Subject: SCARA robot arm for our bench cells

Hello,

We sell small automation cells from a catalogue to assembly shops, test labs and technical colleges. We want a four-axis SCARA robot arm of our own, in white, that picks up small parts, turns them and sets them down on a bench. We expect to sell 500 a year.

It should reach 600 mm, lift through 200 mm and carry 6 kg, with a load inertia of up to 0.1 kg m² about the tool axis. We need ±130° at 360°/s at the shoulder, ±150° at 600°/s at the elbow, 1,100 mm/s on the lift and ±360° at 2,000°/s at the tool. It should return to a taught point within ±0.05 mm.

The bench has four M8 threads on a 150 mm square. Two people must be able to lift the arm into place, so please stay under 25 kg. A shelf over the cell limits the height to 800 mm above the bench in every position.

Our controller is a separate cabinet. It has four 220 V servo drives, 800 W in all, a steady 24 V supply and two 24 V brake lines. Its single cable ends in a 42-pole plug, size 10B, which must go into the rear of the base. Users also need two 4 mm and two 6 mm air lines and a 25-way D-sub connection from the base to the outer arm.

Students will lean on it and crash it. The tool end must survive 180 N sideways, and any rigid part that stands up from the base must survive 400 N. With the power off, the arm must hold 100 N hanging from the tool and remember its position. Someone who is trapped must be able to free the arm at the arm itself. Our customers have no service crew, so a faulty lead must be replaceable without cutting wires. Use is indoors and dry; IP20 is enough.

Regards

The designer's answer:

**What 0.05 mm means at the shoulder**

At 600 mm of reach, 0.05 mm is 17 arcseconds. A good planetary gearhead with 3 arcminutes of backlash would let the tool wander 0.5 mm, so it can't serve the shoulder or the elbow. I use cup-type strain wave reducers of 50:1, each with a crossed roller bearing that also carries the arm.

I split the reach into 325 and 275 mm; the shorter outer arm spares the elbow drive. The 800 W becomes 400 W at J1 (shoulder), 200 W at J2 (elbow), and 100 W each for J3 (lift) and J4 (roll).

J1 gives 1.27 N m × 50 × 0.75 = 47.6 N m rated. I limit its peak to 127 N m, which is what the size 25 reducer bears. J2 gives 24 N m, and 72 at peak. The side load of 180 N asks 180 × 0.6 = 108 N m of the shoulder and 180 × 0.275 = 50 N m of the elbow, so both drives can hold it for a moment, at peak torque. At full stretch I estimate 4.5 kg m² about the shoulder, so peak torque reaches 360°/s in about 0.2 s. The motors then turn at 3,000 and 5,000 rpm.

Eight M8 screws on a 42 mm circle join the first reducer to the link: 127 N m / 21 mm / 8 = 760 N each, against some 2,400 N of friction between the clamped faces (16 kN of preload × 0.15). The elbow has eight M6 on 32 mm, at 560 N each against 1,350 N.

Should the elbow motor sit in the base and drive through a belt? That takes 1.4 kg off the elbow, or 1.4 × 0.325² = 0.15 kg m². The payload alone is 6 × 0.6² = 2.2 kg m². The gain is small, and a long belt would stretch inside the position loop. The motor stays on its own axis.

**One shaft that lifts and turns**

A separate ball screw beside a splined shaft would need a carriage to join them. I choose one hollow 20 mm shaft with both spline and screw grooves. The spline nut in the arm's floor turns it; the screw nut on a bracket above lifts it. The price is coupling: when J4 turns, the lift motor has to turn too.

A 10 mm lead would need 6,600 rpm at the nut for 1,100 mm/s. With 20 mm the nut runs at 3,300 rpm, and 37:21 teeth bring the motor to 5,810 of its 6,000 rpm. The rated thrust is 0.32 × 37/21 × 2π/0.02 × 0.9 = 159 N, against 65 N of payload and shaft. The motor's 0.32 N m brake holds 177 N, against about 106 N for your hanging load and the shaft.

The roll belt alone, at 44:20, would give a peak of about 2 N m, and a 0.1 kg m² load would need some 1.8 s to reach 2,000°/s. A 5:1 planetary gearhead raises the peak to 7.3 N m and cuts that to 0.5 s. Its 3 arcminutes shrink to 1.4 at the shaft, which I accept on this axis because it turns the part but doesn't move the shaft's centre. The belt limits the peak: tensioned to 105 N, it pulls 210 N at a 35 mm pitch radius. Both belts are AT5 in zero-gap grooves, so they lose nothing at a reversal.

Fully down, the tip hangs 214 mm below the spline nut. 180 N there makes 38.5 N m. Counting only the 17.6 mm core under the ball groove, with its 14 mm bore, the stress is 120 MPa. Makers of ball splines commonly allow 98 MPa in bending, so ours must confirm that the shaft survives this, or its bore must be smaller. The tip also bends by up to 1 mm, before any give in the nuts, so a load must settle before it is placed.

Split collars at both ends of the shaft are the lift's hard stops. A rib in each lies in a waist with flats, so a blow can't shift it. The lower collar also takes the tool.

**Fourteen leads past two joints**

Ten cables and four air tubes form a bundle 20.2 mm across. Leading it through the joints would need hollow reducers with the motors set aside on belts. I take it overhead instead: up a post 128 mm behind the shoulder, through a conduit, and down into the arm on the elbow axis. No wire enters the inner link. The leads twist by at most 240° over about 0.9 m, by my estimate, and are clamped at both ends so that no plug takes the strain.

The post is an aluminium tube. 400 N at the top of its head, 118.5 mm above the base, bends the thread relief of 29.8 by 26 mm at 43 MPa.

In the base, the power, encoder, control and user leads plug into ten sockets behind the rear panel, each of its own size or coding. The largest plug is 12 × 16 mm, 20 mm across corners, and passes the 26 mm bores. Any lead can thus be drawn out and replaced, once the clamps are open and the tubes and leads in its way are out. Four lithium cells keep the encoders' counts.

**Castings, cover and small pieces**

Base, inner link and arm frame are sand cast in A356, each over one core, then milled at the seats and painted. Milling the frame from solid would start from a block of nearly 9 kg to leave a tub with 5 mm walls; 500 a year don't repay die-casting dies. Sand casting asks for draft, 2 mm of stock on machined faces, and places for risers and chills. The link is 50 mm deep, closed on top and ribbed below.

The shoulder's motor plate is C45, turned with both pilots in one chucking, so motor and reducer share an axis. The cover is moulded in ABS, since its neck, screw recesses and lips come out of one tool. The other round pieces are turned in 6061 or free-cutting steel, and the nut bracket is milled. The two spacers under the base are sawn from 30 mm plate in 6061, and milled in pairs to one height of 60 mm. The panels, tray and holders are 2 mm sheet, laser cut and bent where needed. Motors, reducers, gearhead, shaft with nuts, belts, conduit and connectors are bought.

**Building and opening it**

The shoulder drive is built on its plate and lowered into the base, and the link goes on top. In the arm, both belts are tensioned before the elbow motor stands in the driver's way. Then come the elbow drive, the arm on its link, the post, the arm panel with its harness, the rear panel, and last the cover and upper collar. For service, the rear panel comes out 110 mm on its wiring loops, and seven screws free the cover, whose neck passes over the upper collar.

**Against the brief**

- Reach and angles: met for each axis, with hard stops two to three degrees beyond the shoulder and elbow limits. With the arm folded, the controller must keep the shaft off the base and the outer arm off the post.
- Stroke: met over a flat bench with a tool 52 mm long. The mechanism gives 200 mm, with a stop 1 mm beyond each end, but with the base on the bench itself the tip would rise only 192 mm above it, less the tool's length. Two spacers therefore raise the base by 60 mm: 8 mm for the shaft and 52 mm for the tool. Four M6 screws join them to the base, so that all is lifted as one, and M8 x 80 bolts go through them into the bench. A longer tool loses the difference in stroke, and a shorter one needs an extension to reach the bench. How long are your tools? Other spacers can be cut, up to the 100 mm or so that the shelf leaves if the height estimated below is right, with bolts to suit. At 100 mm they would add 1.1 kg, so tall ones must be milled hollow to keep the arm under 25 kg.
- Speeds: met one axis at a time, except at the tool with the largest load. At 7.3 N m, 0.1 kg m² needs about 480° to reach 2,000°/s and as much again to stop; the range is 720°, so it gets to some 1,700°/s. Is that enough for your largest load? Lift and roll together at full speed, in the adverse direction, would need 6,400 rpm of the lift motor, so the controller must slow one of them.
- 6 kg and 0.1 kg m²: met on drive torque, with 159 N of thrust against 65 N, and 0.5 s to bring the load to speed. But the roll motor feels 0.1 / 11² = 8.3 × 10⁻⁴ kg m², over 100 times its rotor's own inertia: the drive's maker must confirm that it can control this, or a motor with more rotor inertia is needed, since this one's 6,000 rpm allow no gearhead above about 8:1.
- ±0.05 mm: to be tested.
- Bench pattern, controller plug, air lines and D-sub: met, with four 9 mm holes on a 150 mm square, a 42-pole size 10B socket at the rear, and two 4 mm and two 6 mm unions and a 25-way D-sub at each end.
- White: met by the paint on castings and panels, and by the cover's white ABS.
- Under 25 kg: I estimate 24 to 24.5 kg, with 1.6 kg of spacers and about 0.9 kg of leads, air tubes and conduit; to be weighed.
- Under 800 mm: on its spacers, the conduit's crown is at 737 mm with the shoulder turned about 100°, and I estimate 760 mm at its limit; to be checked.
- 180 N at the tool: not shown yet, since the shaft's 120 MPa is above the usual 98; the tilting loads on the bearings of the nuts and reducers are to be confirmed with their makers.
- 400 N on the post: met up to the top of its head, at 43 MPa where 6061-T6 yields at 240, which leaves room for the notch and the tightening; the plastic conduit gland above it is to be tested.
- 100 N with the power off: met, with 177 N of brake.
- Position memory: met while the cells last, which is 4 × 2.4 Ah / 0.4 mA = 24,000 h, or 2.7 years, without power.
- Freeing by hand: missed, since it works only while the controller supplies 24 V and its drives are off. A button on the arm then releases all four brakes, so the load drops unless someone holds it. The force needed to push the arm is to be tested. The button must first trip the emergency stop, and needs a rechargeable 24 V battery in the base, where its room is to be checked. A relay must then short the windings of the lift and roll motors, since either can let the shaft down, so that the load sinks slowly; its speed is to be tested.
- Replaceable leads: met without cutting for the leads to the motors and the arm, though neighbouring leads may have to come out first. The short tails on the rear panel are wired to its connectors and change with them.
- IP20: to be tested.

Some weak spots remain. The shoulder and elbow stops bear peak torque (1,530 and 1,070 N, against some 2,700 and 1,700 N of friction under their screws) and a slow overrun, but not a runaway at full speed with full load: your students' worst crash is missed. An emergency stop must therefore brake with the drives first, and a stop that has been hit needs inspection. Stronger stops must be worked out for that runaway: at the shoulder ½ × 4.5 × 6.28² = 89 J, plus the motor's push. The lift's stops, steel on steel at the top and 4 mm of rubber at the bottom, must be worked out for 1,100 mm/s too. At the bottom of the stroke the upper collar sinks 13 mm into the cover's neck, which is a pinch point. A removable tube on the neck must enclose the collar over its whole stroke; its fastening and its clearance from the conduit must be worked out. At the lower hard stop the tip is 51 mm above the bench, so with a longer tool the controller's lower limit must be set higher.

The model that follows still lacks these changes. Each holds up its release, and together they must add less than 0.5 kg:

- button's battery and stop contact, relay for lift and roll
- stronger stops
- tube round the upper collar

design.py (build123d, millimetres) builds the pieces and their assembly, and ends with product, the parts list, where each made piece names the folder of its shop programs. Its other words: bodies: what moves as one, the first standing still; joins: how the copies of a body hold; joints: a tree, each at 0 in the pose drawn; stops: copies that meet at the end of a range; couples: gears, screws, belts and cables; cables: drawn only; order: each copy with the way it comes from, and how far; show: about six seconds of the product at work; stands: false if it is held, hung or bolted down; mounted: what a wall, door or bench holds; carries: the load of its use; yearly: how many are made in a year; spec: the ratings, loads, sizes and flows of such a product; drives: what moves each axis; tools: tool points with their payload; unit: two parts of one bought reducer or screw. Part 1 of 4:

FILE: design.py
"""Four-axis SCARA robot: 600 mm reach, 200 mm stroke, 6 kg payload.

Base pieces are drawn about the J1 axis with the rear box toward +y, the inner link about J1 with +x toward
the elbow, and the outer arm about J2 with +x toward the shaft. Heights (_Z) count from the base's sole.
"""
import functools
import math
from collections import namedtuple

from build123d import *


def polar(r, angle, about=(0, 0)):
    return (about[0] + r * math.cos(math.radians(angle)), about[1] + r * math.sin(math.radians(angle)))


def bolt_circle(d, count, start=0, about=(0, 0)):
    return [polar(d / 2, start + 360 * k / count, about) for k in range(count)]


def lean(height, angle=1):
    """How far a drafted wall moves over that height."""
    return height * math.tan(math.radians(angle))


# ---- Axes and pose
LINK_1, LINK_2, STROKE, OVERTRAVEL, LEAD = 325, 275, 200, 1, 20
AHEAD = -90  # the base faces -y
J1_POSE, J2_POSE, J3_POSE = -102, 80, 105  # degrees from straight ahead; mm below the upper stop
J3_DOWN = J3_POSE - STROKE - 2 * OVERTRAVEL
J1_LIMIT, J2_LIMIT, J4_LIMIT = 130, 150, 360
REDUCTION, GEARHEAD_RATIO = 50, 5
ELBOW, NOSE = (LINK_1, 0), (LINK_2, 0)

# ---- Shop sizes
PITCH = {3: 0.5, 4: 0.7, 5: 0.8, 6: 1, 8: 1.25, 10: 1.5}
CLEAR = {3: 3.4, 4: 4.5, 5: 5.5, 6: 6.6, 8: 9}
CAP_HEAD = {3: (5.5, 2.5), 4: (7, 3), 5: (8.5, 4), 6: (10, 5), 8: (13, 6), 10: (16, 8)}  # ISO 4762: head, key
BUTTON_HEAD = {3: (5.7, 1.65, 2), 4: (7.6, 2.2, 2.5)}  # ISO 7380: head, height, key
WASHER = {5: (5.3, 9, 1), 6: (6.4, 11, 1.6), 8: (8.4, 15, 1.6)}  # ISO 7092
CLINCH = {3: (4.2, 6.3, 1.5), 4: (5.4, 7.9, 2)}  # shank, body, height
SINK = 2.24  # ISO 10642 head, in diameters
PLAY, LEAD_IN, STOCK = 0.04, 0.5, 2  # off a pilot; chamfer; on cast faces
DRAFT = 1.05  # outside of the sand castings
EDGE_BREAK, SEAM_BREAK = 0.5, 0.3  # chamfer on the castings' cut edges; on the flush caps and their recesses
SHEET, BEND_R, BOARD_T, STANDOFF = 2, 2, 1.6, 8
DOWEL_D, DOWEL_L, DOWEL_END = 4, 12, 0.4
PIN_SEAT_D = 3.97  # reamed tight in link and frame, so that a diamond pin can neither turn nor wander
DIAMOND_D, DIAMOND_LAND, DIAMOND_WAIST = DOWEL_D - PLAY / 2, 0.8, 3  # a diamond pin's head bears on two lands; its hole may lie 0.05 off either way across them
CORD, GROOVE_W, GROOVE_H, MOTOR_SEAL_D = 1.5, 2.1, 1.15, 54  # O-rings, squeezed 23%

# ---- Bought drives, in catalogue sizes
Motor = namedtuple("Motor", "side pilot circle screw flange shaft reach key bearing stator brake encoder")
MOTOR_400 = Motor(60, 50, 70, 5, 6.5, 14, 30, (5, 20), (17, 35, 10), 84, 32, 24)
MOTOR_200 = MOTOR_400._replace(stator=64)
MOTOR_100 = Motor(40, 30, 46, 4, 5, 8, 25, (3, 14), (10, 22, 6), 60, 30, 20)
SHOULDER, SOCKET_OUT, PLUG_OUT = 4, 9, 12
LATCH_X, LATCH_W, BARB = (-5.5, -3), 3, 0.4
PLUGS = {"power": (14, 12), "brake": (10, 9), "encoder": (14, 10)}
Reducer = namedtuple("Reducer", "flange circle pilot body length output out_circle out_screw out_thick cup bore dowel")
SIZE_25 = Reducer(107, 96, 67, 85, 43, 63, 42, 8, 15, 63, 20, 27)
SIZE_20 = Reducer(93, 82, 56, 71, 38, 50, 32, 6, 13, 50, 14, 21.5)
SPLINE_T, HOUSING_T, PILOT_L, MOTOR_BACK, SPACER_T, HUB_L, RETAINER_T = 10, 17, 4, 16, 3, 23.5, 3
GEARHEAD_L, GEARHEAD_SHAFT, GEARHEAD_REACH = 38, 10, 26
NUT_D, NUT_FLANGE_D, NUT_FLANGE_T, NUT_CIRCLE, NUT_RING_L = 48, 64, 6, 56, 21

# ---- Base
FOOT_HALF, FOOT_FRONT, FOOT_REAR, FOOT_T, FOOT_CORNER, FOOT_SEAT_Z, FOOT_SPOT_D = 84, -60, 135, 12, 6, 10, 22
FOOT_HOLES = [(x, y) for y in (-45, 105) for x in (-75, 75)]  # M8 on a 150 square
FOOT_SPACER_X, FOOT_SPACER_Y, FOOT_SPACER_H = (54, 84), (-54, 114), 60  # 8 for the shaft's lowest point, 52 for the tool
FOOT_BOLT_L = FOOT_SPACER_H + 20
FOOT_PINS, FOOT_PIN_D = [(-75, -20), (75, 80)], 6
SPACER_SCREWS = [(x, y) for y in (5, 55) for x in (-75, 75)]  # M6, from the foot into the spacers
RELIEF_W, RELIEF_H = 100, 5
COLUMN_R, COLLAR_R, FLARE_Z, COLLAR_Z, BASE_Z, BASE_WALL, BASE_FLOOR_Z = 59, 66, 136, 146, 165.5, 7, 11
BOX_UNDER_Z, BOX_EDGE, COLLAR_ARC = FOOT_T - 2, 3, (154, 386)  # over this arc the collar stands clear of the rear box
BOX_REAR, BOX_FLOOR_Z, WINDOW_HALF, WINDOW_Z, WINDOW_CORNER, WINDOW_DEEP = 180, 17, 49, (18, 156), 14, 11
SEAT_D, SEAT_Z, SEAT_PLAY = 106, 153, 0.15
PLATE_D, PLATE_Z, PLATE_HEAD_Z, J1_FACE_Z = 131, 177.5, 172, 170
PLATE_SCREWS, PLATE_DOWEL = bolt_circle(119, 8, 22.5), [(0, 59.5)]
BUFFERS, BUFFER_D, BUFFER_H, BUFFER_FLOOR, BUFFER_BUSH_D = [(-43, 71), (43, 71)], 32, 14, 4, 14
BUFFER_SCREW, BUFFER_BOSS_D, BUFFER_BOSS_Z = 10, 22, 149
POST_AT, POST_D, POST_BORE, POST_SPIGOT = (0, 128), 37, 26, 34
BASE_EARTHS, BASE_EARTH_Y, EARTH_PAD_T = [(-40, 124), (-40, 138)], 160, 10  # (x, z) on a pad inside the rear window
EARTH_SPOT_D, EARTH_WASHER_T = 16, 0.5  # a bare spot for each lug
HEAD_D, HEAD_Z, HEAD_SCREW_Z, HEAD_SCREW_ANGLE, SPIGOT_Z = 63, (250, 284), 267, -100, 272
GLAND_THREAD, GLAND_PITCH, GLAND_SCREWED, GLAND_D, GLAND_H, CONDUIT_D = 32, 1.5, 10, 47, 33, 31
GLAND_FLUTES, FLUTE_D, FLUTE_DEEP = 12, 12, 1.4

# ---- Harness clamps. The post and the arm's gland nut each end in a half shell, the cradle; a hose clip draws the leads into it, in a rubber sleeve.
CRADLE_D, CRADLE_L, CRADLE_CUT = 29.8, 14, 3  # passes an M32 thread; cut away to 3 behind its axis
GLAND_NUT_D, GLAND_NUT_FLATS, GLAND_NUT_H, GLAND_NUT_THREAD_L, GLAND_CORE, GLAND_CORE_L = 44, 41, 14, 9.5, 30.4, 12
POST_FOOT_Z, GLAND_NUT_Z = BASE_Z - 12, -GLAND_NUT_H  # where their cradles begin
WRAP_BORE, WRAP_D, WRAP_L, WRAP_SLIT = 19, 27, 13, 2  # as sold; its 4 mm wall is squeezed to 2.9 between the leads, 20.2 across, and the clamp's 26
CLIP_W, CLIP_T, CLIP_DROP = 9, 0.7, 8

# ---- Rear panel and battery tray, places as (x, z) and (x, y)
PANEL_HALF, PANEL_Z = 54, (15, 161)
PANEL_SCREWS = [(x, z) for z in (21, 155) for x in (-47, 47)]
SOCKET_AT, SOCKET_CUT = (-4, 109), (35, 65)  # size 10B bulkhead housing, holes 83 x 32
SOCKET_SCREWS = [(SOCKET_AT[0] + x, SOCKET_AT[1] + z) for z in (-41.5, 41.5) for x in (-16, 16)]
BASE_DSUB, DSUB_CUT, DSUB_SPAN = (-4, 45), (42.5, 11.4), 47  # 25-way D-sub, mounted from behind
BASE_AIR = {4: [(37, 134), (37, 104)], 6: [(37, 74), (37, 44)]}
AIR = {4: (12, 1, 14), 6: (14, 1, 17)}  # push-in bulkhead unions of the KQ2E pattern, by tube: thread, pitch, hexagon
AIR_RING, AIR_OUT, AIR_IN, AIR_THREAD_L, AIR_NUT_T = {4: 9.5, 6: 11.5}, 12, 15, 11, 4  # the inner release ring passes the panel and the nut
AIR_HOLE, AIR_GRIP = {tube: AIR[tube][0] + 0.5 for tube in AIR}, 13
TRAY_HALF, TRAY_FRONT, TRAY_Z, TRAY_LIP_Z, TRAY_CORNER = 32, 70, 20, 38, 7
TRAY_STUDS = [(-22, 32), (22, 32)]
HOLDER_AT, CELL_PITCH, HOLDER_STANDOFF = (0, 138), 15.5, 4
CELL_SCREWS = [(x * CELL_PITCH, HOLDER_AT[1] + y) for y in (-15, 15) for x in (-1.5, 1.5)]
BATTERY_BOARD, BATTERY_BOARD_AT, BATTERY_BOARD_HOLES = (62, 32), (0, 88), [(-26, 0), (26, 0)]
BATTERY_HEADERS = (-11, 11)  # from the cells, to the encoders
PLUG_WALL_X, PLUG_WALL_Y, PLUG_WALL_Z, PLUG_FOOT_X = (-47, 31), 102, (62, 109), -28  # the bracket where the harness plugs into the rear panel
INLINE, INLINE_LIP, INLINE_TAIL = {"power": (10, 12), "encoder": (8, 14), "control": (11, 9), "user": (12, 16)}, 1, 8  # each plug passes the post's bore
CODINGS = {"J1": ("A", -2.7), "J2": ("B", -0.9), "J3": ("C", 0.9), "J4": ("D", 2.7), "user": ("N", 0)}  # height of a rib in the socket, and of its slot in the plug
CODE_W, CODE_SLOT, CODE_TIP = 1, 1.2, 1.5
INLINE_ROWS = {76: ("J1 encoder", "user", "J4 power", "J3 power", "J1 power"), 96: ("J2 encoder", "J2 power", "J4 encoder", "control", "J3 encoder")}
INLINE_X, INLINE_PITCH = -35, 14
INLINE_AT = {lead: (INLINE_X + INLINE_PITCH * k, z) for z, row in INLINE_ROWS.items() for k, lead in enumerate(row)}
PLUG_STUDS = [(INLINE_X, z) for z in INLINE_ROWS]  # a driver reaches their nuts through the first cut-out of each row

# ---- Inner link
LINK_Z, SHOULDER_R, ELBOW_R, LINK_EDGE = (181, 231), 60.5, 55.5, 1.5
LINK_WALL, LINK_RIB, CROSS_RIBS = 8, 6, [(125, 1), (200, 1), (145, -1), (215, -1)]
J1_OUT_Z = J1_FACE_Z + SIZE_25.length
J2_FACE_Z = 236
J2_OUT_Z = J2_FACE_Z - SIZE_20.length
J1_HEAD_Z, J2_HEAD_Z, J1_WELL_D, J2_WELL_D, REGISTER, POCKET_AIR = 219, 191, 60, 50, 2, 3
CAP_D, CAP_T, CAP_SKIN, CAP_HOLLOW_D, CAP_CIRCLE = 90, 4, 2, 60, 72
PRY_W, PRY_THROUGH_X, PRY_UNDER_X = 8, 46, 41  # a notch for a blade, with a ledge to lift by
J1_LUG, J2_STOPS, STOP_SPOT = [(83, 0)], [(260, -18), (260, 18)], (16, 1.5)

# ---- Outer arm frame
FRAME_HALF, FRAME_REAR, FRAME_FLAT, FRAME_CORNER, FRAME_WALL = 56, -51, -49, 26, 5
FRAME_Z, FLOOR_Z, RIM_Z = 244, 249, 292
ELBOW_BOSS_R, ELBOW_FACE_D, ELBOW_ARC = 48, 104, (10, 350)  # the arc ends beside the stop lug
J2_LUG_X, J2_LUG_W, J2_LUG_Z = (40, 81), 14, LINK_Z[1] + 1.5  # meets the stop screws over nearly the whole height of their heads
MOTOR_SPOT_D, NUT_SPOT_D, SPLINE_SEAT_Z = 84, 68, 244
PAD_Y, PAD_L, PAD_Z = 40, 46, 290  # seats of the nut bracket
BRACKET_SCREWS = [(x, y) for y in (-45.5, 45.5) for x in (-13, 13)]
BRACKET_DOWELS = [(0, -46), (0, 46)]
BRACKET_R, BRACKET_HALF, BRACKET_Z, BRACKET_HEAD_Z, NIPPLE_AT = 54, 36, (320, 330), 305, (-29, 0)
SPLINE_NIPPLE_AT, SPLINE_NIPPLE_Z, NIPPLE_SPOT_D = (LINK_2 + 44, 0), 275, 12  # greases the spline nut
GREASE_MOUTH, GREASE_MOUTH_D = (LINK_2 - NIPPLE_AT[0], 0), 3
GREASE_PLUG_X, GREASE_WAY_Z, GREASE_WAY_L = LINK_2 + 55, 240.5, 27  # a cross drilling from the nose, closed by a set screw
NUT_SCREWS = bolt_circle(NUT_CIRCLE, 6, 30)
BOSS_STEPS, BOSS_SCREWS = [(88, 232.5), (68, 225), (48, 209)], bolt_circle(78, 4, 45)
HOLDER_FEET, HOLDER_Z, EARTH_AT = [(59, -14), (95, -14)], 260, (64, 50)
LEG_SCREWS = [(-22, 268), (22, 268)]  # (y, z) in the rear face
DRIVER_HOLE_D = 6  # behind the arm panel's leg, in line with the roll belt's tension screw

# ---- Belt drives, AT5
Drive = namedtuple("Drive", "teeth nut_teeth belt width side belt_z plate_z bore reach")
LIFT = Drive(21, 37, 375, 10, -1, 287, 301, MOTOR_100.shaft, MOTOR_100.reach)
ROLL = Drive(20, 44, 390, 15, 1, 256, 275, GEARHEAD_SHAFT, GEARHEAD_REACH)
BELT_PITCH, BELT_CORD, BELT_BACK, TOOTH_H, TOOTH_TIP, FLANK, SPLAY = 5, 0.61, 1.5, 1.2, 2.5, 25, 12.5
GAP_FLOOR, GAP_EDGE_R = TOOTH_TIP, 0.6  # AT5 zero-gap groove: both flanks bear on the tooth, so nothing is lost at a reversal
PULLEY_HUB_D, END_WASHER_D, END_WASHER_T, END_THREAD_L = 18, 16, 2.5, 8
FLANGE_T, FLANGE_RISE, FLANGE_SEAT = 1.5, 2.4, 2.5
ADJUST_T, ADJUST_HALF, ADJUST_END, ADJUST_TRAVEL, FORK = 6, 23, 48, 4, (-27, 14)
ADJUST_SCREWS = [(-36, -14.5), (-36, 14.5), (36, 0)]
LUG_X, LUG_W, LUG_H = (-43, -35), 12, 8

# ---- Shaft, nuts and collars
SHAFT_D, SHAFT_BORE, SHAFT_L, SHAFT_Z, FLAT_L, FLAT_ANGLE = 20, 14, 410, 88, 35, 10
HELIX_FROM, HELIX_ANGLE = 110, 128  # at the upper stop the ball groove still begins 2 below the screw nut
COLLAR_D, COLLAR_T, COLLAR_GAP, COLLAR_SCREW_X, COLLAR_SEAT, COLLAR_NOTCH = 38, 12, 1, 14, 5, 8
COLLAR_PLACES = [(0, -45), (SHAFT_L - COLLAR_T, 70)]  # height and angle on the shaft
WAIST_D, WAIST_FLATS, WAIST_Z, RIB_AIR = 18.5, 17, (4, 8), 0.1  # under each collar the shaft has a waist with two flats, for the collar's rib
RIB_Z = (WAIST_Z[0] + PLAY, WAIST_Z[1] - PLAY)
# A tool is centred by the shaft's 14 H7 bore, clocked by a 3 mm dowel and held by four M4 on 10 x 27 in the lower collar
TOOL_SCREWS, TOOL_THREAD_L, TOOL_DOWEL, TOOL_DOWEL_D = [(-5, 13.5), (5, 13.5)], 7, [(0, 15)], 3
SPLINE_NUT_Z, SPLINE_SEAT_D, SPLINE_CIRCLE = (205, 264), 36, 30
SCREW_NUT_Z, SCREW_SEAT_D, SCREW_CIRCLE = (305, 350), 39.5, 31
GROOVES = [polar(SHAFT_D / 2 + 0.6, a) for a in (-55, 55, 125, 235)]
STOP_Z, STOP_D, STOP_PAD_T = SHAFT_Z + SHAFT_L - COLLAR_T + J3_DOWN, 36, 4  # where the upper collar lands
SLEEVE_FOOT_D, SLEEVE_FOOT_T, SLEEVE_WALL, SLEEVE_ROOM_D, SLEEVE_BORE = 68, 3, 2, 41, 26
SLEEVE_SCREWS = bolt_circle(60, 2, 60)
SCREW_PULLEY_Z, SCREW_PULLEY_WEB, SCREW_PULLEY_PILOT, PULLEY_BORE = (285, 302), 6, 3, 22
SCREW_PULLEY_HUB_D, SCREW_PULLEY_WELL_D = 45, 50  # a thin rim keeps its inertia low

# ---- Cover
COVER_HALF, COVER_TOP_HALF, COVER_REAR, COVER_CORNER, COVER_WALL, COVER_EDGE = 60, 52, -61, 34, 3, 11
SKIRT_Z, BAND_Z, ROOF_Z, RECESS_Z = 286, 298, 454, 308
BAND_FLAT, BAND_BLEND, FLANK_BLEND = 0.1, 100, 24  # nose and rear stand upright; above the skirt's band the flanks lean in, and meet them in widening blends
ROOF_LINE, ROOF_RADII = [(345, 316), (222, 393), (180, ROOF_Z)], (70, 75)
NECK_D, NECK_FOOT_D, NECK_STEP_Z, NECK_Z = 48, 52, 386, 402
RECESS_R, COVER_SCREWS = 10, [(x, y) for x in (7, 224) for y in (-50, 50)]
ROOF_SCREWS = [(133, -24), (-32, -24), (-32, 24)]
ROOF_WINDOW, ROOF_WINDOW_HALF, CONDUIT_SLOT = (-26, 126), 30, 34  # the slot lets the cover pass the conduit
LIP_T, LIP_X = 2, FRAME_FLAT - SHEET - 0.3  # a lip along each edge of the slot reaches in to the arm panel's leg
SHUT_OFF = 3  # lean of the slot's edges, along which the mould's halves shut on each other
RECESS_EDGE, COVER_FILLET = 2, COVER_WALL / 2  # round the recesses outside; in the corners inside

# ---- Arm panel and wiring holder
DECK_Z = ROOF_Z - COVER_WALL
DECK_X, DECK_HALF, LEG_HALF, LEG_Z, APRON_X, APRON_Z = (-42, 140), 33, 29, 252, (43, 111), 428
ARM_AIR = {4: [(115, -12), (115, 12)], 6: [(94, -12), (94, 12)]}
ARM_DSUB, LAMP_AT, BUTTON_AT, LAMP_THREAD, BUTTON_THREAD = (67, 0), (40, -13), (46, 16), 16, 12
HOLDER_Y = -(DECK_HALF + BEND_R + SHEET)
APRON_SCREWS = [(55, 436), (99, 436)]
BRAKE_BOARD, BRAKE_BOARD_AT = (64, 48), (77, 352)
BRAKE_BOARD_HOLES = [(x, y) for y in (-19, 19) for x in (-27, 27)]
BRAKE_HEADERS = {"control": (-15, -18), "J1": (-2.5, -18), "lamp": (7, -18), "button": (17.5, -18), "J2": (-12, 18), "J3": (5, 18), "J4": (17, 18)}

# ---- Lay of the harness in its clamps: diameter, then distance from the middle and angle from straight ahead
LAY = {"control": (4.5, 7.9, 20), "air 4": (6, 7.2, 60), "J4 encoder": (4.5, 7.9, 101), "user": (7, 6.6, 146), "J3 power": (5, 7.6, 195), "earth": (3, 8.6, 223),
       "J2 power": (5, 7.6, 250), "air 1": (4, 8.1, 283), "J3 encoder": (4.5, 7.9, 314), "J2 encoder": (4.5, 7.9, 347),
       "J4 power": (5, 3.3, 0), "air 2": (4, 2.9, 92), "air 3": (6, 2.6, 223), "J1 brake": (3, 4.7, 293)}


def interference(d):
    """Of a pressed seat: twice the tolerance of turning."""
    return 0.07 if d <= 30 else 0.08


def tip_r(teeth):
    return teeth * BELT_PITCH / math.tau - BELT_CORD


def flange_bore(drive):
    return round(2 * (tip_r(drive.teeth) - FLANGE_SEAT))


def centres(drive):
    """Centre distance that the belt's length gives."""
    free = drive.belt - BELT_PITCH * (drive.teeth + drive.nut_teeth) / 2
    step = BELT_PITCH * (drive.nut_teeth - drive.teeth) / math.pi
    return (free + math.sqrt(free**2 - 2 * step**2)) / 4


def motor_at(drive):
    return polar(centres(drive), 180 - drive.side * SPLAY, NOSE)


def tension_axis(drive):
    """(y, z) of a drive's tension screw."""
    return (motor_at(drive)[1], drive.plate_z + ADJUST_T / 2)


def inline_kind(lead):
    return lead.split()[-1]


def inline_places(kind):
    return [place for lead, place in INLINE_AT.items() if inline_kind(lead) == kind]


def about(centre, places):
    return [(centre[0] + x, centre[1] + y) for x, y in places]


def dsub_screws(at, angle=0):
    return bolt_circle(DSUB_SPAN, 2, angle, at)


# ================================================================ Features
def turned(profile, at=(0, 0), mode=Mode.ADD):
    """Revolves a half section of (radius, z) about an upright axis."""
    with BuildSketch(Plane((*at, 0), x_dir=(1, 0, 0), z_dir=(0, -1, 0))) as half:
        with BuildLine():
            Polyline(*profile, close=True)
        make_face()
    revolve(half.sketch, Axis((*at, 0), (0, 0, 1)), mode=mode)


def eased(profile, c=LEAD_IN):
    """A half section whose corners marked by a third number are chamfered."""
    out = []
    for before, corner, after in zip(profile[-1:] + profile, profile, profile[1:] + profile):
        here = Vector(corner[:2])
        out += [corner] if len(corner) == 2 else [tuple(here + (Vector(p[:2]) - here).normalized() * c * corner[2])[:2] for p in (before, after)]
    return out


def ring(bore, d, z0, z1, mode=Mode.ADD):
    turned([(bore / 2, z0), (d / 2, z0), (d / 2, z1), (bore / 2, z1)], mode=mode)


def rounds(places, d, z0, z1, mode=Mode.ADD):
    with Locations(*[(*p, (z0 + z1) / 2) for p in places]):
        Cylinder(d / 2, abs(z1 - z0), mode=mode)


def holes(places, d, z0, z1):
    rounds(places, d, z0, z1, Mode.SUBTRACT)


def cones(places, d0, z0, d1, z1, mode=Mode.ADD):
    (z0, d0), (z1, d1) = sorted([(z0, d0), (z1, d1)])
    with Locations(*[(*p, (z0 + z1) / 2) for p in places]):
        Cone(d0 / 2, d1 / 2, z1 - z0, mode=mode)


def bosses(places, d, tip_z, root_z, mode=Mode.ADD):
    """Cast bosses, drafted from the tip."""
    cones(places, d, tip_z, d + 2 * lean(abs(tip_z - root_z), 1.5), root_z, mode)


def block(xs, ys, zs, mode=Mode.ADD):
    with Locations(tuple(sum(v) / 2 for v in (xs, ys, zs))):
        Box(*(abs(v[1] - v[0]) for v in (xs, ys, zs)), mode=mode)


def seat(at, d, mouth_z, floor_z, lead_in=LEAD_IN):
    """A bore with a lead-in at its mouth."""
    holes([at], d, mouth_z, floor_z)
    cones([at], d + 2 * lead_in, mouth_z, d, mouth_z + math.copysign(lead_in, floor_z - mouth_z), Mode.SUBTRACT)


def faces_at(shape, axis, place):
    """The flat faces that lie square to the axis at that place, the largest first."""
    return shape.faces().filter_by(axis).filter_by_position(axis, place - 0.01, place + 0.01).sort_by(SortBy.AREA, reverse=True)


def broken_rim(r, z, way, angles):
    """Chamfers a round boss between two angles; way is 1 if its face looks up, and -1 if down."""
    with BuildSketch(Plane.XZ.rotated((0, 0, angles[0]))) as corner:
        Polygon(*[(r - EDGE_BREAK, z), (r + EDGE_BREAK, z - 2 * way * EDGE_BREAK), (r + EDGE_BREAK, z)][::way], align=None)
    revolve(corner.sketch, Axis.Z, angles[1] - angles[0], mode=Mode.SUBTRACT)


def drilled(places, d, z0, z1, tip=140):
    """Blind holes that end in the drill's point."""
    holes(places, d, z0, z1)
    cones(places, d, z1, 0.1, z1 + math.copysign(lean(d / 2, 90 - tip / 2), z1 - z0), Mode.SUBTRACT)


def tapped(places, size, z0, z1):
    """Blind threads from z0 to z1, drilled three pitches deeper."""
    drilled(places, size - PITCH[size], z0, z1 + math.copysign(3 * PITCH[size], z1 - z0))
    holes(places, size, z0, z1)


def dowelled(places, z0, z1, d=DOWEL_D):
    drilled(places, DOWEL_D - 0.2, z0, z1 + math.copysign(1, z1 - z0))
    for at in places:
        seat(at, d, z0, z1)


def countersunk(places, size, z0, z1):
    holes(places, CLEAR[size], z0, z1)
    cones(places, SINK * size, z0, size, z0 + math.copysign((SINK - 1) * size / 2, z1 - z0), Mode.SUBTRACT)


def hexagon(flats, z0, z1, mode=Mode.ADD):
    with BuildSketch(Plane.XY.offset(z0)) as plan:
        RegularPolygon(flats / 2, 6, major_radius=False, rotation=30)
    extrude(plan.sketch, z1 - z0, mode=mode)


def pad_outline(xs, ys, z, r):
    with BuildSketch(Plane.XY.offset(z)) as plan:
        with Locations((sum(xs) / 2, sum(ys) / 2)):
            RectangleRounded(abs(xs[1] - xs[0]), abs(ys[1] - ys[0]), r)
    return plan.sketch


def two_rounds(r0, r1, span, z=0):
    """Two circles on the x axis, and the tangents that join them."""
    slant = math.degrees(math.acos((r0 - r1) / span))
    with BuildSketch(Plane.XY.offset(z)) as plan:
        with BuildLine():
            near = CenterArc((0, 0), r0, slant, 360 - 2 * slant)
            far = CenterArc((span, 0), r1, -slant, 2 * slant)
            Line(near @ 1, far @ 0)
            Line(far @ 1, near @ 0)
        make_face()
    return plan.sketch


def arm_outline(z, half, rear, tip, corner):
    """The outer arm in plan: a round nose and a rear with rounded corners."""
    with BuildSketch(Plane.XY.offset(z)) as plan:
        with BuildLine():
            Polyline((tip - half, half), (rear, half), (rear, -half), (tip - half, -half))
            ThreePointArc((tip - half, -half), (tip, 0), (tip - half, half))
        make_face()
        fillet(plan.vertices().group_by(Axis.X)[0], corner)
    return plan.sketch


def folded(plane, corner, u_end, v_end):
    """Section of a sheet bent square: its outer corner, and where its two legs end."""
    u, v = corner
    inner = (u + math.copysign(SHEET, u_end - u), v + math.copysign(SHEET, v_end - v))
    with BuildSketch(plane) as section:
        with BuildLine():
            Polyline(corner, (u_end, v), (u_end, inner[1]), inner, (inner[0], v_end), (u, v_end), close=True)
        make_face()
        for at, r in ((corner, BEND_R + SHEET), (inner, BEND_R)):
            fillet(section.vertices().sort_by_distance((*at, 0))[0], r)
    return section.sketch


def notch(at, width, out_x, z0, z1):
    """A round-ended slot from at, along x and out through the edge."""
    holes([at], width, z0, z1)
    block((at[0], out_x), (at[1] - width / 2, at[1] + width / 2), (z0, z1), Mode.SUBTRACT)


def pulley_bar(teeth, z=0):
    """Section of AT5 zero-gap toothed bar."""
    r = tip_r(teeth)
    side = [(r - TOOTH_H, GAP_FLOOR / 2), (r + 1, GAP_FLOOR / 2 + lean(TOOTH_H + 1, FLANK))]
    with BuildSketch(Plane.XY.offset(z)) as bar:
        Circle(r)
        with PolarLocations(0, teeth, 180):
            Polygon(*[(x, -y) for x, y in side], *side[::-1], align=None, mode=Mode.SUBTRACT)
        fillet([v for v in bar.vertices() if math.hypot(v.X, v.Y) > r - TOOTH_H / 2], GAP_EDGE_R)
    return bar.sketch


def pulley_blank(teeth, section):
    """A length of toothed bar."""
    low, top = min(z for _, z in section), max(z for _, z in section)
    extrude(pulley_bar(teeth, low), top - low)
    turned(section, mode=Mode.INTERSECT)


# ================================================================ Base
def column_and_box(half_section, rear):
    """A round front that runs back as a flat-sided box."""
    right = Plane.XZ * half_section
    revolve(right, Axis((0, 0, 0), (0, 0, -1)), 180)
    for face in (right, right.mirror(Plane.YZ)):
        extrude(face, rear, dir=(0, 1, 0))


def crowned(half, low, high):
    """Corners of a bar that is drafted both ways from its middle."""
    crown = lean(half, DRAFT)
    return [(-half, low), (0, low - crown), (half, low), (half, high), (0, high + crown), (-half, high)]


@functools.cache
def base_blank():
    """The outside of the base as cast, parted on its middle plane, with stock on the faces that are machined."""
    top, rear, blend, crown = BASE_Z + 2 * STOCK, BOX_REAR + 2 * STOCK, 4, lean(FOOT_HALF, DRAFT)
    with BuildPart() as foot:
        with BuildSketch() as plan:
            Polygon(*crowned(FOOT_HALF, FOOT_FRONT, FOOT_REAR), align=None)
            fillet([v for v in plan.vertices() if abs(v.X) > 1], FOOT_CORNER)
        extrude(amount=2 * FOOT_T, both=True)
        with BuildSketch(Plane.XZ):
            Polygon(*crowned(FOOT_HALF, -STOCK, FOOT_T - 0.3), align=None)
        extrude(amount=BOX_REAR, both=True, mode=Mode.INTERSECT)
    with BuildPart() as blank:
        with BuildSketch(mode=Mode.PRIVATE) as wall:
            with BuildLine():
                Polyline((COLUMN_R, FOOT_T + blend), (COLUMN_R, BASE_Z), (0, BASE_Z), (0, FOOT_T - 3), (COLUMN_R + blend, FOOT_T - 3), (COLUMN_R + blend, FOOT_T - 0.5))
                RadiusArc((COLUMN_R + blend, FOOT_T - 0.5), (COLUMN_R, FOOT_T + blend), blend + 0.6)
            make_face()
            fillet(wall.vertices().sort_by_distance((COLUMN_R, BASE_Z, 0))[0], BOX_EDGE)
        column_and_box(wall.face(), rear)
        block((3.5 - COLUMN_R, COLUMN_R - 3.5), (0, rear), (BASE_Z - 1, top))
        with BuildSketch(Plane.XZ) as collar:
            Polygon((0, FLARE_Z - 12), (COLUMN_R - 1, FLARE_Z - 12), (COLUMN_R, FLARE_Z), (COLLAR_R, COLLAR_Z), (COLLAR_R, top), (0, top), align=None)
            for corner, r in (((COLUMN_R, FLARE_Z), 16), ((COLLAR_R, COLLAR_Z), 8)):
                fillet(collar.vertices().sort_by_distance((*corner, 0))[0], r)
        revolve(axis=Axis.Z)
        for side in (-1, 1):
            block((side * (COLUMN_R + 0.2), side * FOOT_HALF), (FOOT_REAR, rear), (0, 2 * FOOT_T), Mode.SUBTRACT)
        # draft of everything that faces up, down, ahead or back
        front, high, back = FOOT_FRONT + 0.5 - crown, BASE_Z + STOCK + crown, BOX_REAR + STOCK + crown
        with BuildSketch(Plane.YZ):
            Polygon((front, BOX_UNDER_Z), (back, BOX_UNDER_Z), (back, high), (-80, high), (-80, 60), (front, 40), align=None)
        extrude(amount=FOOT_HALF, both=True, taper=DRAFT, mode=Mode.INTERSECT)
        add(foot.part)
    return blank.part


def rear_window(y):
    with BuildSketch(Plane.XZ.offset(-y)) as window:
        with Locations((0, sum(WINDOW_Z) / 2)):
            Rectangle(2 * WINDOW_HALF, WINDOW_Z[1] - WINDOW_Z[0])
        chamfer(window.vertices(), WINDOW_CORNER)
        fillet(window.vertices(), 4)
    return window.sketch


@functools.cache
def base_room():
    """The cored room for the J1 motor, the cells and the wiring"""
    r, ceiling = COLUMN_R - BASE_WALL, BASE_Z - BASE_WALL
    with BuildPart() as room:
        with BuildSketch(mode=Mode.PRIVATE) as half:
            Polygon((0, BASE_FLOOR_Z), (r, BASE_FLOOR_Z), (r, ceiling), (0, ceiling), align=None)
            fillet(half.vertices().group_by(Axis.X)[-1], 4)
        column_and_box(half.face(), BOX_REAR - WINDOW_DEEP)
        fillet(room.faces().sort_by(Axis.Y)[-1].edges(), 2.5)
        with BuildSketch(Plane.YZ) as ramp:
            Polygon((FOOT_REAR - 16, BASE_FLOOR_Z), (BOX_REAR, BASE_FLOOR_Z), (BOX_REAR, BOX_FLOOR_Z), (FOOT_REAR - 2, BOX_FLOOR_Z), align=None)
        extrude(ramp.sketch, COLUMN_R, both=True, mode=Mode.SUBTRACT)
        extrude(rear_window(BOX_REAR + 3 * STOCK), WINDOW_DEEP + 4 * STOCK)
        # the collar runs on under the ceiling, so that the motor plate's rear screws have their full thread
        with BuildSketch(Plane.XZ) as collar:
            Polygon((0, SEAT_Z), (COLLAR_R, SEAT_Z), (COLLAR_R, ceiling), (FOOT_HALF, ceiling), (FOOT_HALF, BASE_Z), (0, BASE_Z), align=None)
            for z, blend in ((ceiling, 3), (SEAT_Z, 2)):
                fillet(collar.vertices().sort_by_distance((COLLAR_R, z, 0))[0], blend)
        revolve(collar.sketch, Axis.Z, mode=Mode.SUBTRACT)
        holes([POST_AT], 46, SEAT_Z, BASE_Z)
        holes(BUFFERS, BUFFER_BOSS_D, BUFFER_BOSS_Z, BASE_Z)
        (x, low), (_, high) = BASE_EARTHS
        pad = pad_outline((BASE_EARTH_Y - EARTH_PAD_T, BASE_EARTH_Y + STOCK + 0.5), (low - 8, high + 8), -r, 3)
        extrude(Plane.YZ * pad, r + x + 6, taper=1.5, mode=Mode.SUBTRACT)
    return room.part


def rear_edge():
    """What the chamfer takes off round the rear face"""
    half, low, high, start = COLUMN_R + EDGE_BREAK, BOX_UNDER_Z - EDGE_BREAK, BASE_Z + EDGE_BREAK, BOX_REAR - 2 * EDGE_BREAK
    with BuildPart() as edge:
        block((-FOOT_HALF, FOOT_HALF), (start, BOX_REAR), (0, high + 1))
        with BuildSketch(Plane.XZ.offset(-start)) as outline:
            Polygon(*crowned(half, low + lean(half, DRAFT), high)[:3], (half, high), (-half, high), align=None)
            fillet(outline.vertices().group_by(Axis.Y)[-1], BOX_EDGE + EDGE_BREAK)
        extrude(amount=-2 * EDGE_BREAK, taper=45, mode=Mode.SUBTRACT)
    return edge.part


def make_base():
    with BuildPart() as base:
        add(base_blank())
        add(base_room(), mode=Mode.SUBTRACT)
        # machined top, rear face, sole and relief
        block((-100, 100), (-100, BOX_REAR), (0, BASE_Z), Mode.INTERSECT)
        block((-RELIEF_W / 2, RELIEF_W / 2), (-100, 200), (0, RELIEF_H), Mode.SUBTRACT)
        # their edges are broken
        chamfer([*faces_at(base, Axis.Z, 0).edges(), *faces_at(base, Axis.Y, BOX_REAR)[0].inner_wires()[0].edges()], EDGE_BREAK)
        add(rear_edge(), mode=Mode.SUBTRACT)
        broken_rim(COLLAR_R, BASE_Z, 1, COLLAR_ARC)
        # holes and seats
        holes(FOOT_HOLES, CLEAR[8], 0, FOOT_T)
        holes(SPACER_SCREWS, CLEAR[6], 0, FOOT_T)
        holes(FOOT_HOLES + SPACER_SCREWS, FOOT_SPOT_D, FOOT_SEAT_Z, FOOT_T + 4)
        for at in FOOT_PINS:
            seat(at, FOOT_PIN_D, 0, FOOT_T + 1)
        seat((0, 0), SEAT_D, BASE_Z, SEAT_Z)
        tapped(PLATE_SCREWS, 5, BASE_Z, BASE_Z - 12)
        dowelled(PLATE_DOWEL, BASE_Z, BASE_Z - DOWEL_L / 2)
        holes(BUFFERS, BUFFER_SCREW, BASE_Z, BUFFER_BOSS_Z)
        holes([POST_AT], GLAND_THREAD, BASE_Z, SEAT_Z)
        with Locations(Plane.XZ.offset(-BASE_EARTH_Y)):
            holes(BASE_EARTHS, EARTH_SPOT_D, -2 * STOCK, 0)
            holes(BASE_EARTHS, 4, 0, EARTH_PAD_T)
        with Locations(Plane.XZ.offset(-BOX_REAR)):
            tapped(PANEL_SCREWS, 4, 0, 7.5)
    return base.part


def make_foot_spacer():
    """One under each side of the foot; the bolts pass through, and a pin in each end of the small hole carries the base's place up from the bench"""
    with BuildPart() as spacer:
        block(FOOT_SPACER_X, FOOT_SPACER_Y, (-FOOT_SPACER_H, 0))
        chamfer(spacer.edges(), EDGE_BREAK)
        holes([p for p in FOOT_HOLES if p[0] > 0], CLEAR[8], -FOOT_SPACER_H, 0)
        holes(FOOT_PINS[1:], FOOT_PIN_D, -FOOT_SPACER_H, 0)
        tapped([p for p in SPACER_SCREWS if p[0] > 0], 6, 0, -14)
    return spacer.part


def motor_plate_section():
    low, pilot, pocket, groove = J1_FACE_Z - MOTOR_BACK, SIZE_25.pilot / 2, SIZE_25.flange / 2 + 0.2, SIZE_25.pilot / 2 + GROOVE_W
    bore, spigot = MOTOR_400.pilot / 2, (SEAT_D - SEAT_PLAY) / 2
    return eased([(bore, low, 1), (spigot, low, 2), (spigot, BASE_Z), (PLATE_D / 2, BASE_Z, 1), (PLATE_D / 2, PLATE_Z, 1), (pocket, PLATE_Z, 1), (pocket, J1_FACE_Z),
                  (groove, J1_FACE_Z), (groove, J1_FACE_Z - GROOVE_H), (pilot, J1_FACE_Z - GROOVE_H, 0.6), (pilot, J1_FACE_Z - PILOT_L), (bore, J1_FACE_Z - PILOT_L)])


def make_motor_plate():
    """The bright ring on the column; the J1 reducer sits in it and the motor hangs under it."""
    low = J1_FACE_Z - MOTOR_BACK
    with BuildPart() as plate:
        turned(motor_plate_section())
        holes(PLATE_SCREWS, CLEAR[5], BASE_Z, PLATE_Z)
        holes(PLATE_SCREWS, 9, PLATE_HEAD_Z, PLATE_Z)
        seat(PLATE_DOWEL[0], DOWEL_D, BASE_Z, PLATE_Z)
        holes(bolt_circle(SIZE_25.circle, 8), 5, low, J1_FACE_Z)
        tapped(bolt_circle(MOTOR_400.circle, 4, 45), 5, low, low + 7)
        ring(MOTOR_SEAL_D, MOTOR_SEAL_D + 2 * GROOVE_W, low, low + GROOVE_H, Mode.SUBTRACT)
    return plate.part


def post_section():
    bore, thread, root, spigot, low = POST_BORE / 2, GLAND_THREAD / 2, CRADLE_D / 2, (POST_SPIGOT - PLAY) / 2, POST_FOOT_Z - CRADLE_L
    return eased([(bore, low, 1), (root, low, 1), (root, POST_FOOT_Z), (thread, POST_FOOT_Z + thread - root), (thread, BASE_Z - 3), (root, BASE_Z - 3), (root, BASE_Z), (POST_D / 2, BASE_Z),
                  (POST_D / 2, HEAD_Z[0]), (spigot, HEAD_Z[0]), (spigot, SPIGOT_Z, 1), (bore, SPIGOT_Z, 1)])


POST_FLATS, POST_FLATS_Z = 34, (170, 182)  # for a spanner


def spanner_flats(across, zs):
    for side in (-1, 1):
        block((side * across / 2, side * across), (-across, across), zs, Mode.SUBTRACT)


def cradle_window(root_z):
    return root_z - CRADLE_L, root_z - 1


def open_cradle(root_z):
    """Cuts the tube's end to less than a half, so that the clip bears on the harness"""
    block((-CRADLE_CUT, CRADLE_D), (-CRADLE_D, CRADLE_D), cradle_window(root_z), Mode.SUBTRACT)


def make_post():
    with BuildPart() as post:
        turned(post_section())
        spanner_flats(POST_FLATS, POST_FLATS_Z)
        open_cradle(POST_FOOT_Z)
    return post.part


def gland_nut_section():
    bore, core, root, r, low = POST_BORE / 2, GLAND_CORE / 2, CRADLE_D / 2, GLAND_NUT_D / 2, GLAND_NUT_Z - CRADLE_L
    return eased([(bore, low, 1), (root, low, 1), (root, GLAND_NUT_Z), (r, GLAND_NUT_Z, 2), (r, 0, 1), (core, 0, 2), (core, -GLAND_CORE_L), (bore, -GLAND_CORE_L, 1)])


def make_gland_nut():
    """Holds the conduit's gland on the arm panel, and carries the upper harness clamp"""
    with BuildPart() as nut:
        turned(gland_nut_section())
        holes([(0, 0)], GLAND_THREAD, 0, -GLAND_NUT_THREAD_L)
        spanner_flats(GLAND_NUT_FLATS, (GLAND_NUT_Z, 0))
        open_cradle(GLAND_NUT_Z)
    return nut.part


def post_head_section():
    low, high = HEAD_Z
    return eased([(POST_SPIGOT / 2, low, 1), (HEAD_D / 2, low, 2), (HEAD_D / 2, high, 2), (GLAND_THREAD / 2, high), (GLAND_THREAD / 2, SPIGOT_Z + 0.5), (POST_SPIGOT / 2, SPIGOT_Z + 0.5)])


def make_post_head():
    with BuildPart() as head:
        turned(post_head_section())
        with Locations(Plane.YZ):
            holes([(0, HEAD_SCREW_Z)], 4, 0, HEAD_D)
    return head.part


def make_base_panel():
    """Closes the rear box and carries the socket, the user port and the air fittings"""
    with BuildPart() as panel:
        with BuildSketch():
            with Locations((0, sum(PANEL_Z) / 2)):
                RectangleRounded(2 * PANEL_HALF, PANEL_Z[1] - PANEL_Z[0], 4)
            for at, size in ((SOCKET_AT, SOCKET_CUT), (BASE_DSUB, DSUB_CUT)):
                with Locations(at):
                    RectangleRounded(*size, 2, mode=Mode.SUBTRACT)
            with Locations(BASE_DSUB):
                SlotCenterToCenter(DSUB_SPAN, 3.2, mode=Mode.SUBTRACT)
            for places, d in ((PANEL_SCREWS, CLEAR[4]), (SOCKET_SCREWS, CLINCH[4][0]), (TRAY_STUDS + PLUG_STUDS, 3),
                              *((BASE_AIR[tube], AIR_HOLE[tube]) for tube in AIR)):
                with Locations(*places):
                    Circle(d / 2, mode=Mode.SUBTRACT)
        extrude(amount=SHEET)
    return panel.part


def make_battery_tray():
    """Comes out with the rear panel; nothing stands out under it to catch on the sill"""
    with BuildPart() as tray:
        extrude(folded(Plane.YZ, (BOX_REAR, TRAY_Z), TRAY_FRONT, TRAY_LIP_Z), TRAY_HALF, both=True)
        chamfer(tray.edges().filter_by(Axis.Y).group_by(Axis.Z)[-1], TRAY_CORNER)  # clears the lowest air fitting's nut
        holes(CELL_SCREWS + about(BATTERY_BOARD_AT, BATTERY_BOARD_HOLES), CLINCH[3][0], TRAY_Z, TRAY_Z + SHEET)
        with Locations(Plane.XZ.offset(-BOX_REAR)):
            holes(TRAY_STUDS, CLEAR[3], 0, SHEET)
    return tray.part


def inline_cutouts():
    with BuildSketch() as cuts:
        for kind, size in INLINE.items():
            with Locations(*inline_places(kind)):
                Rectangle(*size)
    return cuts.sketch


def make_plug_bracket():
    """Stands off the rear panel, and holds a socket for each lead of the harness"""
    (left, right), (low, high), middle = PLUG_WALL_X, PLUG_WALL_Z, (PLUG_WALL_Y + BOX_REAR) / 2
    with BuildPart() as bracket:
        for y, end in ((BOX_REAR, PLUG_FOOT_X), (PLUG_WALL_Y, right)):
            extrude(folded(Plane.XY.offset(low), (left, y), end, middle), high - low, dir=(0, 0, 1))
        extrude(Plane.XZ.offset(-PLUG_WALL_Y) * inline_cutouts(), -SHEET, mode=Mode.SUBTRACT)
        with Locations(Plane.XZ.offset(-BOX_REAR)):
            holes(PLUG_STUDS, CLEAR[3], 0, SHEET)
    return bracket.part


def bare_board(size, places):
    with BuildPart() as board:
        with BuildSketch():
            RectangleRounded(*size, 2)
        extrude(amount=BOARD_T)
        holes(places, 3.2, 0, BOARD_T)
    return board.part


def make_battery_board():
    return bare_board(BATTERY_BOARD, BATTERY_BOARD_HOLES)


def make_brake_board():
    return bare_board(BRAKE_BOARD, BRAKE_BOARD_HOLES)


# ================================================================ Inner link
@functools.cache
def link_blank():
    """The inner link as cast: closed on top, ribbed and open underneath."""
    low, top = LINK_Z[0] - STOCK, LINK_Z[1]
    ceiling = top - LINK_WALL
    with BuildPart() as bays:
        with BuildSketch(Plane.XY.offset(low)) as plan:
            add(two_rounds(SHOULDER_R - LINK_WALL + 1, ELBOW_R - LINK_WALL + 1, LINK_1))
            Circle(SHOULDER_R + 1, mode=Mode.SUBTRACT)
            with Locations(ELBOW):
                Circle(ELBOW_R, mode=Mode.SUBTRACT)
            with Locations((LINK_1 / 2, 0)):
                Rectangle(LINK_1, LINK_RIB, mode=Mode.SUBTRACT)
            SlotCenterPoint((0, 0), J1_LUG[0], 20, mode=Mode.SUBTRACT)
            with Locations(*[(x, side * SHOULDER_R / 2) for x, side in CROSS_RIBS]):
                Rectangle(LINK_RIB - 1, SHOULDER_R, mode=Mode.SUBTRACT)
            fillet([v for v in plan.vertices() if abs(v.X - J1_LUG[0][0]) > 0.1], 6)
        extrude(amount=ceiling - low, taper=1.5)
        fillet(bays.edges().group_by(Axis.Z)[-1], 3)
        extrude(pad_outline((J2_STOPS[0][0] - 11, LINK_1), (-SHOULDER_R, SHOULDER_R), top, 3), -15, taper=3, mode=Mode.SUBTRACT)
    with BuildPart() as blank:
        extrude(two_rounds(SHOULDER_R, ELBOW_R, LINK_1, low), top - low, taper=DRAFT)
        fillet(blank.edges().group_by(Axis.Z)[-1], LINK_EDGE)
        add(bays.part, mode=Mode.SUBTRACT)
        for at, unit, well, mouth, floor, back, head in (((0, 0), SIZE_25, J1_WELL_D, low, J1_OUT_Z - REGISTER - STOCK, top, J1_HEAD_Z + STOCK),
                                                         (ELBOW, SIZE_20, J2_WELL_D, top, J2_OUT_Z + REGISTER + STOCK, low, J2_HEAD_Z - STOCK)):
            bosses([at], unit.flange + POCKET_AIR - 3 * STOCK, floor, mouth, Mode.SUBTRACT)
            bosses([at], well - 3 * STOCK, head, back, Mode.SUBTRACT)
    return blank.part


def output_screws(unit, at=(0, 0)):
    return bolt_circle(unit.out_circle, 8, 22.5, at)


def make_inner_link():
    low, top = LINK_Z
    with BuildPart() as link:
        add(link_blank())
        split(bisect_by=Plane.XY.offset(low), keep=Keep.TOP)
        chamfer(faces_at(link, Axis.Z, low).edges(), EDGE_BREAK)
        # at each end: the reducer's pocket and register from one side, the screws' well and the cap's recess from the other
        for at, unit, well, mouth, out, head, back, way in (((0, 0), SIZE_25, J1_WELL_D, low, J1_OUT_Z, J1_HEAD_Z, top, 1), (ELBOW, SIZE_20, J2_WELL_D, top, J2_OUT_Z, J2_HEAD_Z, low, -1)):
            seat(at, unit.flange + POCKET_AIR, mouth, out - way * REGISTER)
            seat(at, unit.output, out - way * REGISTER, out)
            holes([at], well, head, back)
            seat(at, CAP_D, back, back - way * CAP_T, SEAM_BREAK)
            holes(output_screws(unit, at), CLEAR[unit.out_screw], out, head)
            seat(polar(unit.dowel, 0, at), PIN_SEAT_D, out, head)
            tapped(bolt_circle(CAP_CIRCLE, 2, 90, at), 4, back - way * CAP_T, back - way * (CAP_T + 8))
        tapped(J1_LUG, 10, low, low + 19)
        for at in J2_STOPS:
            seat(at, STOP_SPOT[0], top, top - STOP_SPOT[1], SEAM_BREAK)
        holes(J2_STOPS, 8, top - 16, top)
    return link.part


def joint_cap_section():
    return eased([(0, CAP_T - CAP_SKIN), (CAP_HOLLOW_D / 2, CAP_T - CAP_SKIN), (CAP_HOLLOW_D / 2, 0), (CAP_D / 2 - 0.25, 0, 1),
                  (CAP_D / 2 - 0.25, CAP_T, SEAM_BREAK / LEAD_IN), (0, CAP_T)])

def make_joint_cap():
    with BuildPart() as cap:
        turned(joint_cap_section())
        countersunk(bolt_circle(CAP_CIRCLE, 2, 90), 4, CAP_T, 0)
        notch((PRY_THROUGH_X, 0), PRY_W, CAP_D, 0, CAP_T)
        notch((PRY_UNDER_X, 0), PRY_W, CAP_D, 0, CAP_T - CAP_SKIN)
    return cap.part


def spacer_section():
    return [(MOTOR_400.shaft / 2 + 0.1, 0), (10, 0), (10, SPACER_T), (MOTOR_400.shaft / 2 + 0.1, SPACER_T)]


def make_generator_spacer():
    """Sets the wave generator's height on the motor shaft"""
    with BuildPart() as spacer:
        turned(spacer_section())
    return spacer.part


def retainer_section():
    return eased([(CLEAR[5] / 2, 0), (10, 0), (10, RETAINER_T, 1), (CLEAR[5] / 2, RETAINER_T)])


def make_generator_washer():
    """Holds the wave generator on the motor shaft"""
    with BuildPart() as washer:
        turned(retainer_section())
    return washer.part


# ================================================================ Outer arm
def frame_outline(inset=0):
    return arm_outline(RIM_Z, FRAME_HALF - inset, FRAME_REAR + inset, LINK_2 + FRAME_HALF - inset, FRAME_CORNER - inset)


def plate_screws(drive):
    return about(motor_at(drive), ADJUST_SCREWS)


@functools.cache
def frame_blank():
    """The outer arm's frame as cast: a tub, parted at its rim."""
    low, post_z = J2_FACE_Z - STOCK, RECESS_Z - COVER_WALL + STOCK
    with BuildPart() as room:
        extrude(frame_outline(FRAME_WALL), FLOOR_Z - RIM_Z, taper=1.5)
        fillet(room.edges().group_by(Axis.Z)[0], 3)
        cones([(0, 0)], 102, FLOOR_Z, 96, J2_FACE_Z + MOTOR_BACK + STOCK, Mode.SUBTRACT)
        for side in (-1, 1):
            extrude(pad_outline((LINK_2 - PAD_L / 2, LINK_2 + PAD_L / 2), (side * (PAD_Y - 1), side * 70), FLOOR_Z, 6), RIM_Z - FLOOR_Z, taper=1.5, mode=Mode.SUBTRACT)
        extrude(pad_outline((2 * FRAME_REAR, -MOTOR_SPOT_D / 2 - 0.2), (-LEG_HALF, LEG_HALF), FLOOR_Z, 3), LEG_SCREWS[0][1] + 6 - FLOOR_Z, taper=1.5, mode=Mode.SUBTRACT)
        extrude(pad_outline((SPLINE_NIPPLE_AT[0] - 5.5, LINK_2 + 70), (-8, 8), FLOOR_Z, 4), SPLINE_NIPPLE_Z + STOCK - FLOOR_Z, taper=1.5, mode=Mode.SUBTRACT)
        for x, y in COVER_SCREWS + [EARTH_AT]:
            extrude(pad_outline((x - 7.5, x + 7.5), (y - math.copysign(7.5, y), 2 * y), FLOOR_Z, 7), RIM_Z - FLOOR_Z, taper=1.5, mode=Mode.SUBTRACT)
    with BuildPart() as relief:
        block((FRAME_REAR - 5, LINK_2 - 5), (-70, 70), (low - 1, FRAME_Z))
        bosses([(0, 0)], 2 * ELBOW_BOSS_R, low - 1, FRAME_Z, Mode.SUBTRACT)
        bosses([NOSE], 2 * FRAME_HALF + 1, low - 1, FRAME_Z, Mode.SUBTRACT)
    with BuildPart() as blank:
        extrude(frame_outline(), low - RIM_Z, taper=DRAFT)
        add(room.part, mode=Mode.SUBTRACT)
        add(relief.part, mode=Mode.SUBTRACT)
        extrude(pad_outline(J2_LUG_X, (-J2_LUG_W / 2, J2_LUG_W / 2), FRAME_Z, 4), J2_LUG_Z - STOCK - FRAME_Z, taper=1.5)
        # posts for the cover, the wiring holder and the earth lug; a cross wall and a post under each adjusting plate
        bosses(COVER_SCREWS + [EARTH_AT], 10, post_z, RIM_Z)
        bosses(HOLDER_FEET, 12, HOLDER_Z + STOCK, FLOOR_Z)
        for drive in (LIFT, ROLL):
            (x, y), top = motor_at(drive), drive.plate_z + STOCK
            root = lean(top - FLOOR_Z, 1.5)
            outer = abs(y) + ADJUST_HALF + 1 + root if top > RIM_Z else FRAME_HALF - 2
            extrude(pad_outline((x + LUG_X[0] - 1 - root, x - 29 + root), (-drive.side * (root - 1 if top > RIM_Z else 8), drive.side * max(outer, FRAME_HALF - 2)), FLOOR_Z - 1, 2), top - FLOOR_Z + 1, taper=1.5)
            extrude(pad_outline((x + LUG_X[0] - 0.8, x + LUG_X[1] + STOCK), (y - LUG_W / 2 - STOCK, y + LUG_W / 2 + STOCK), top, 1), LUG_H, taper=1.5)
            bosses(plate_screws(drive)[2:], 14, top, FLOOR_Z)
    return blank.part
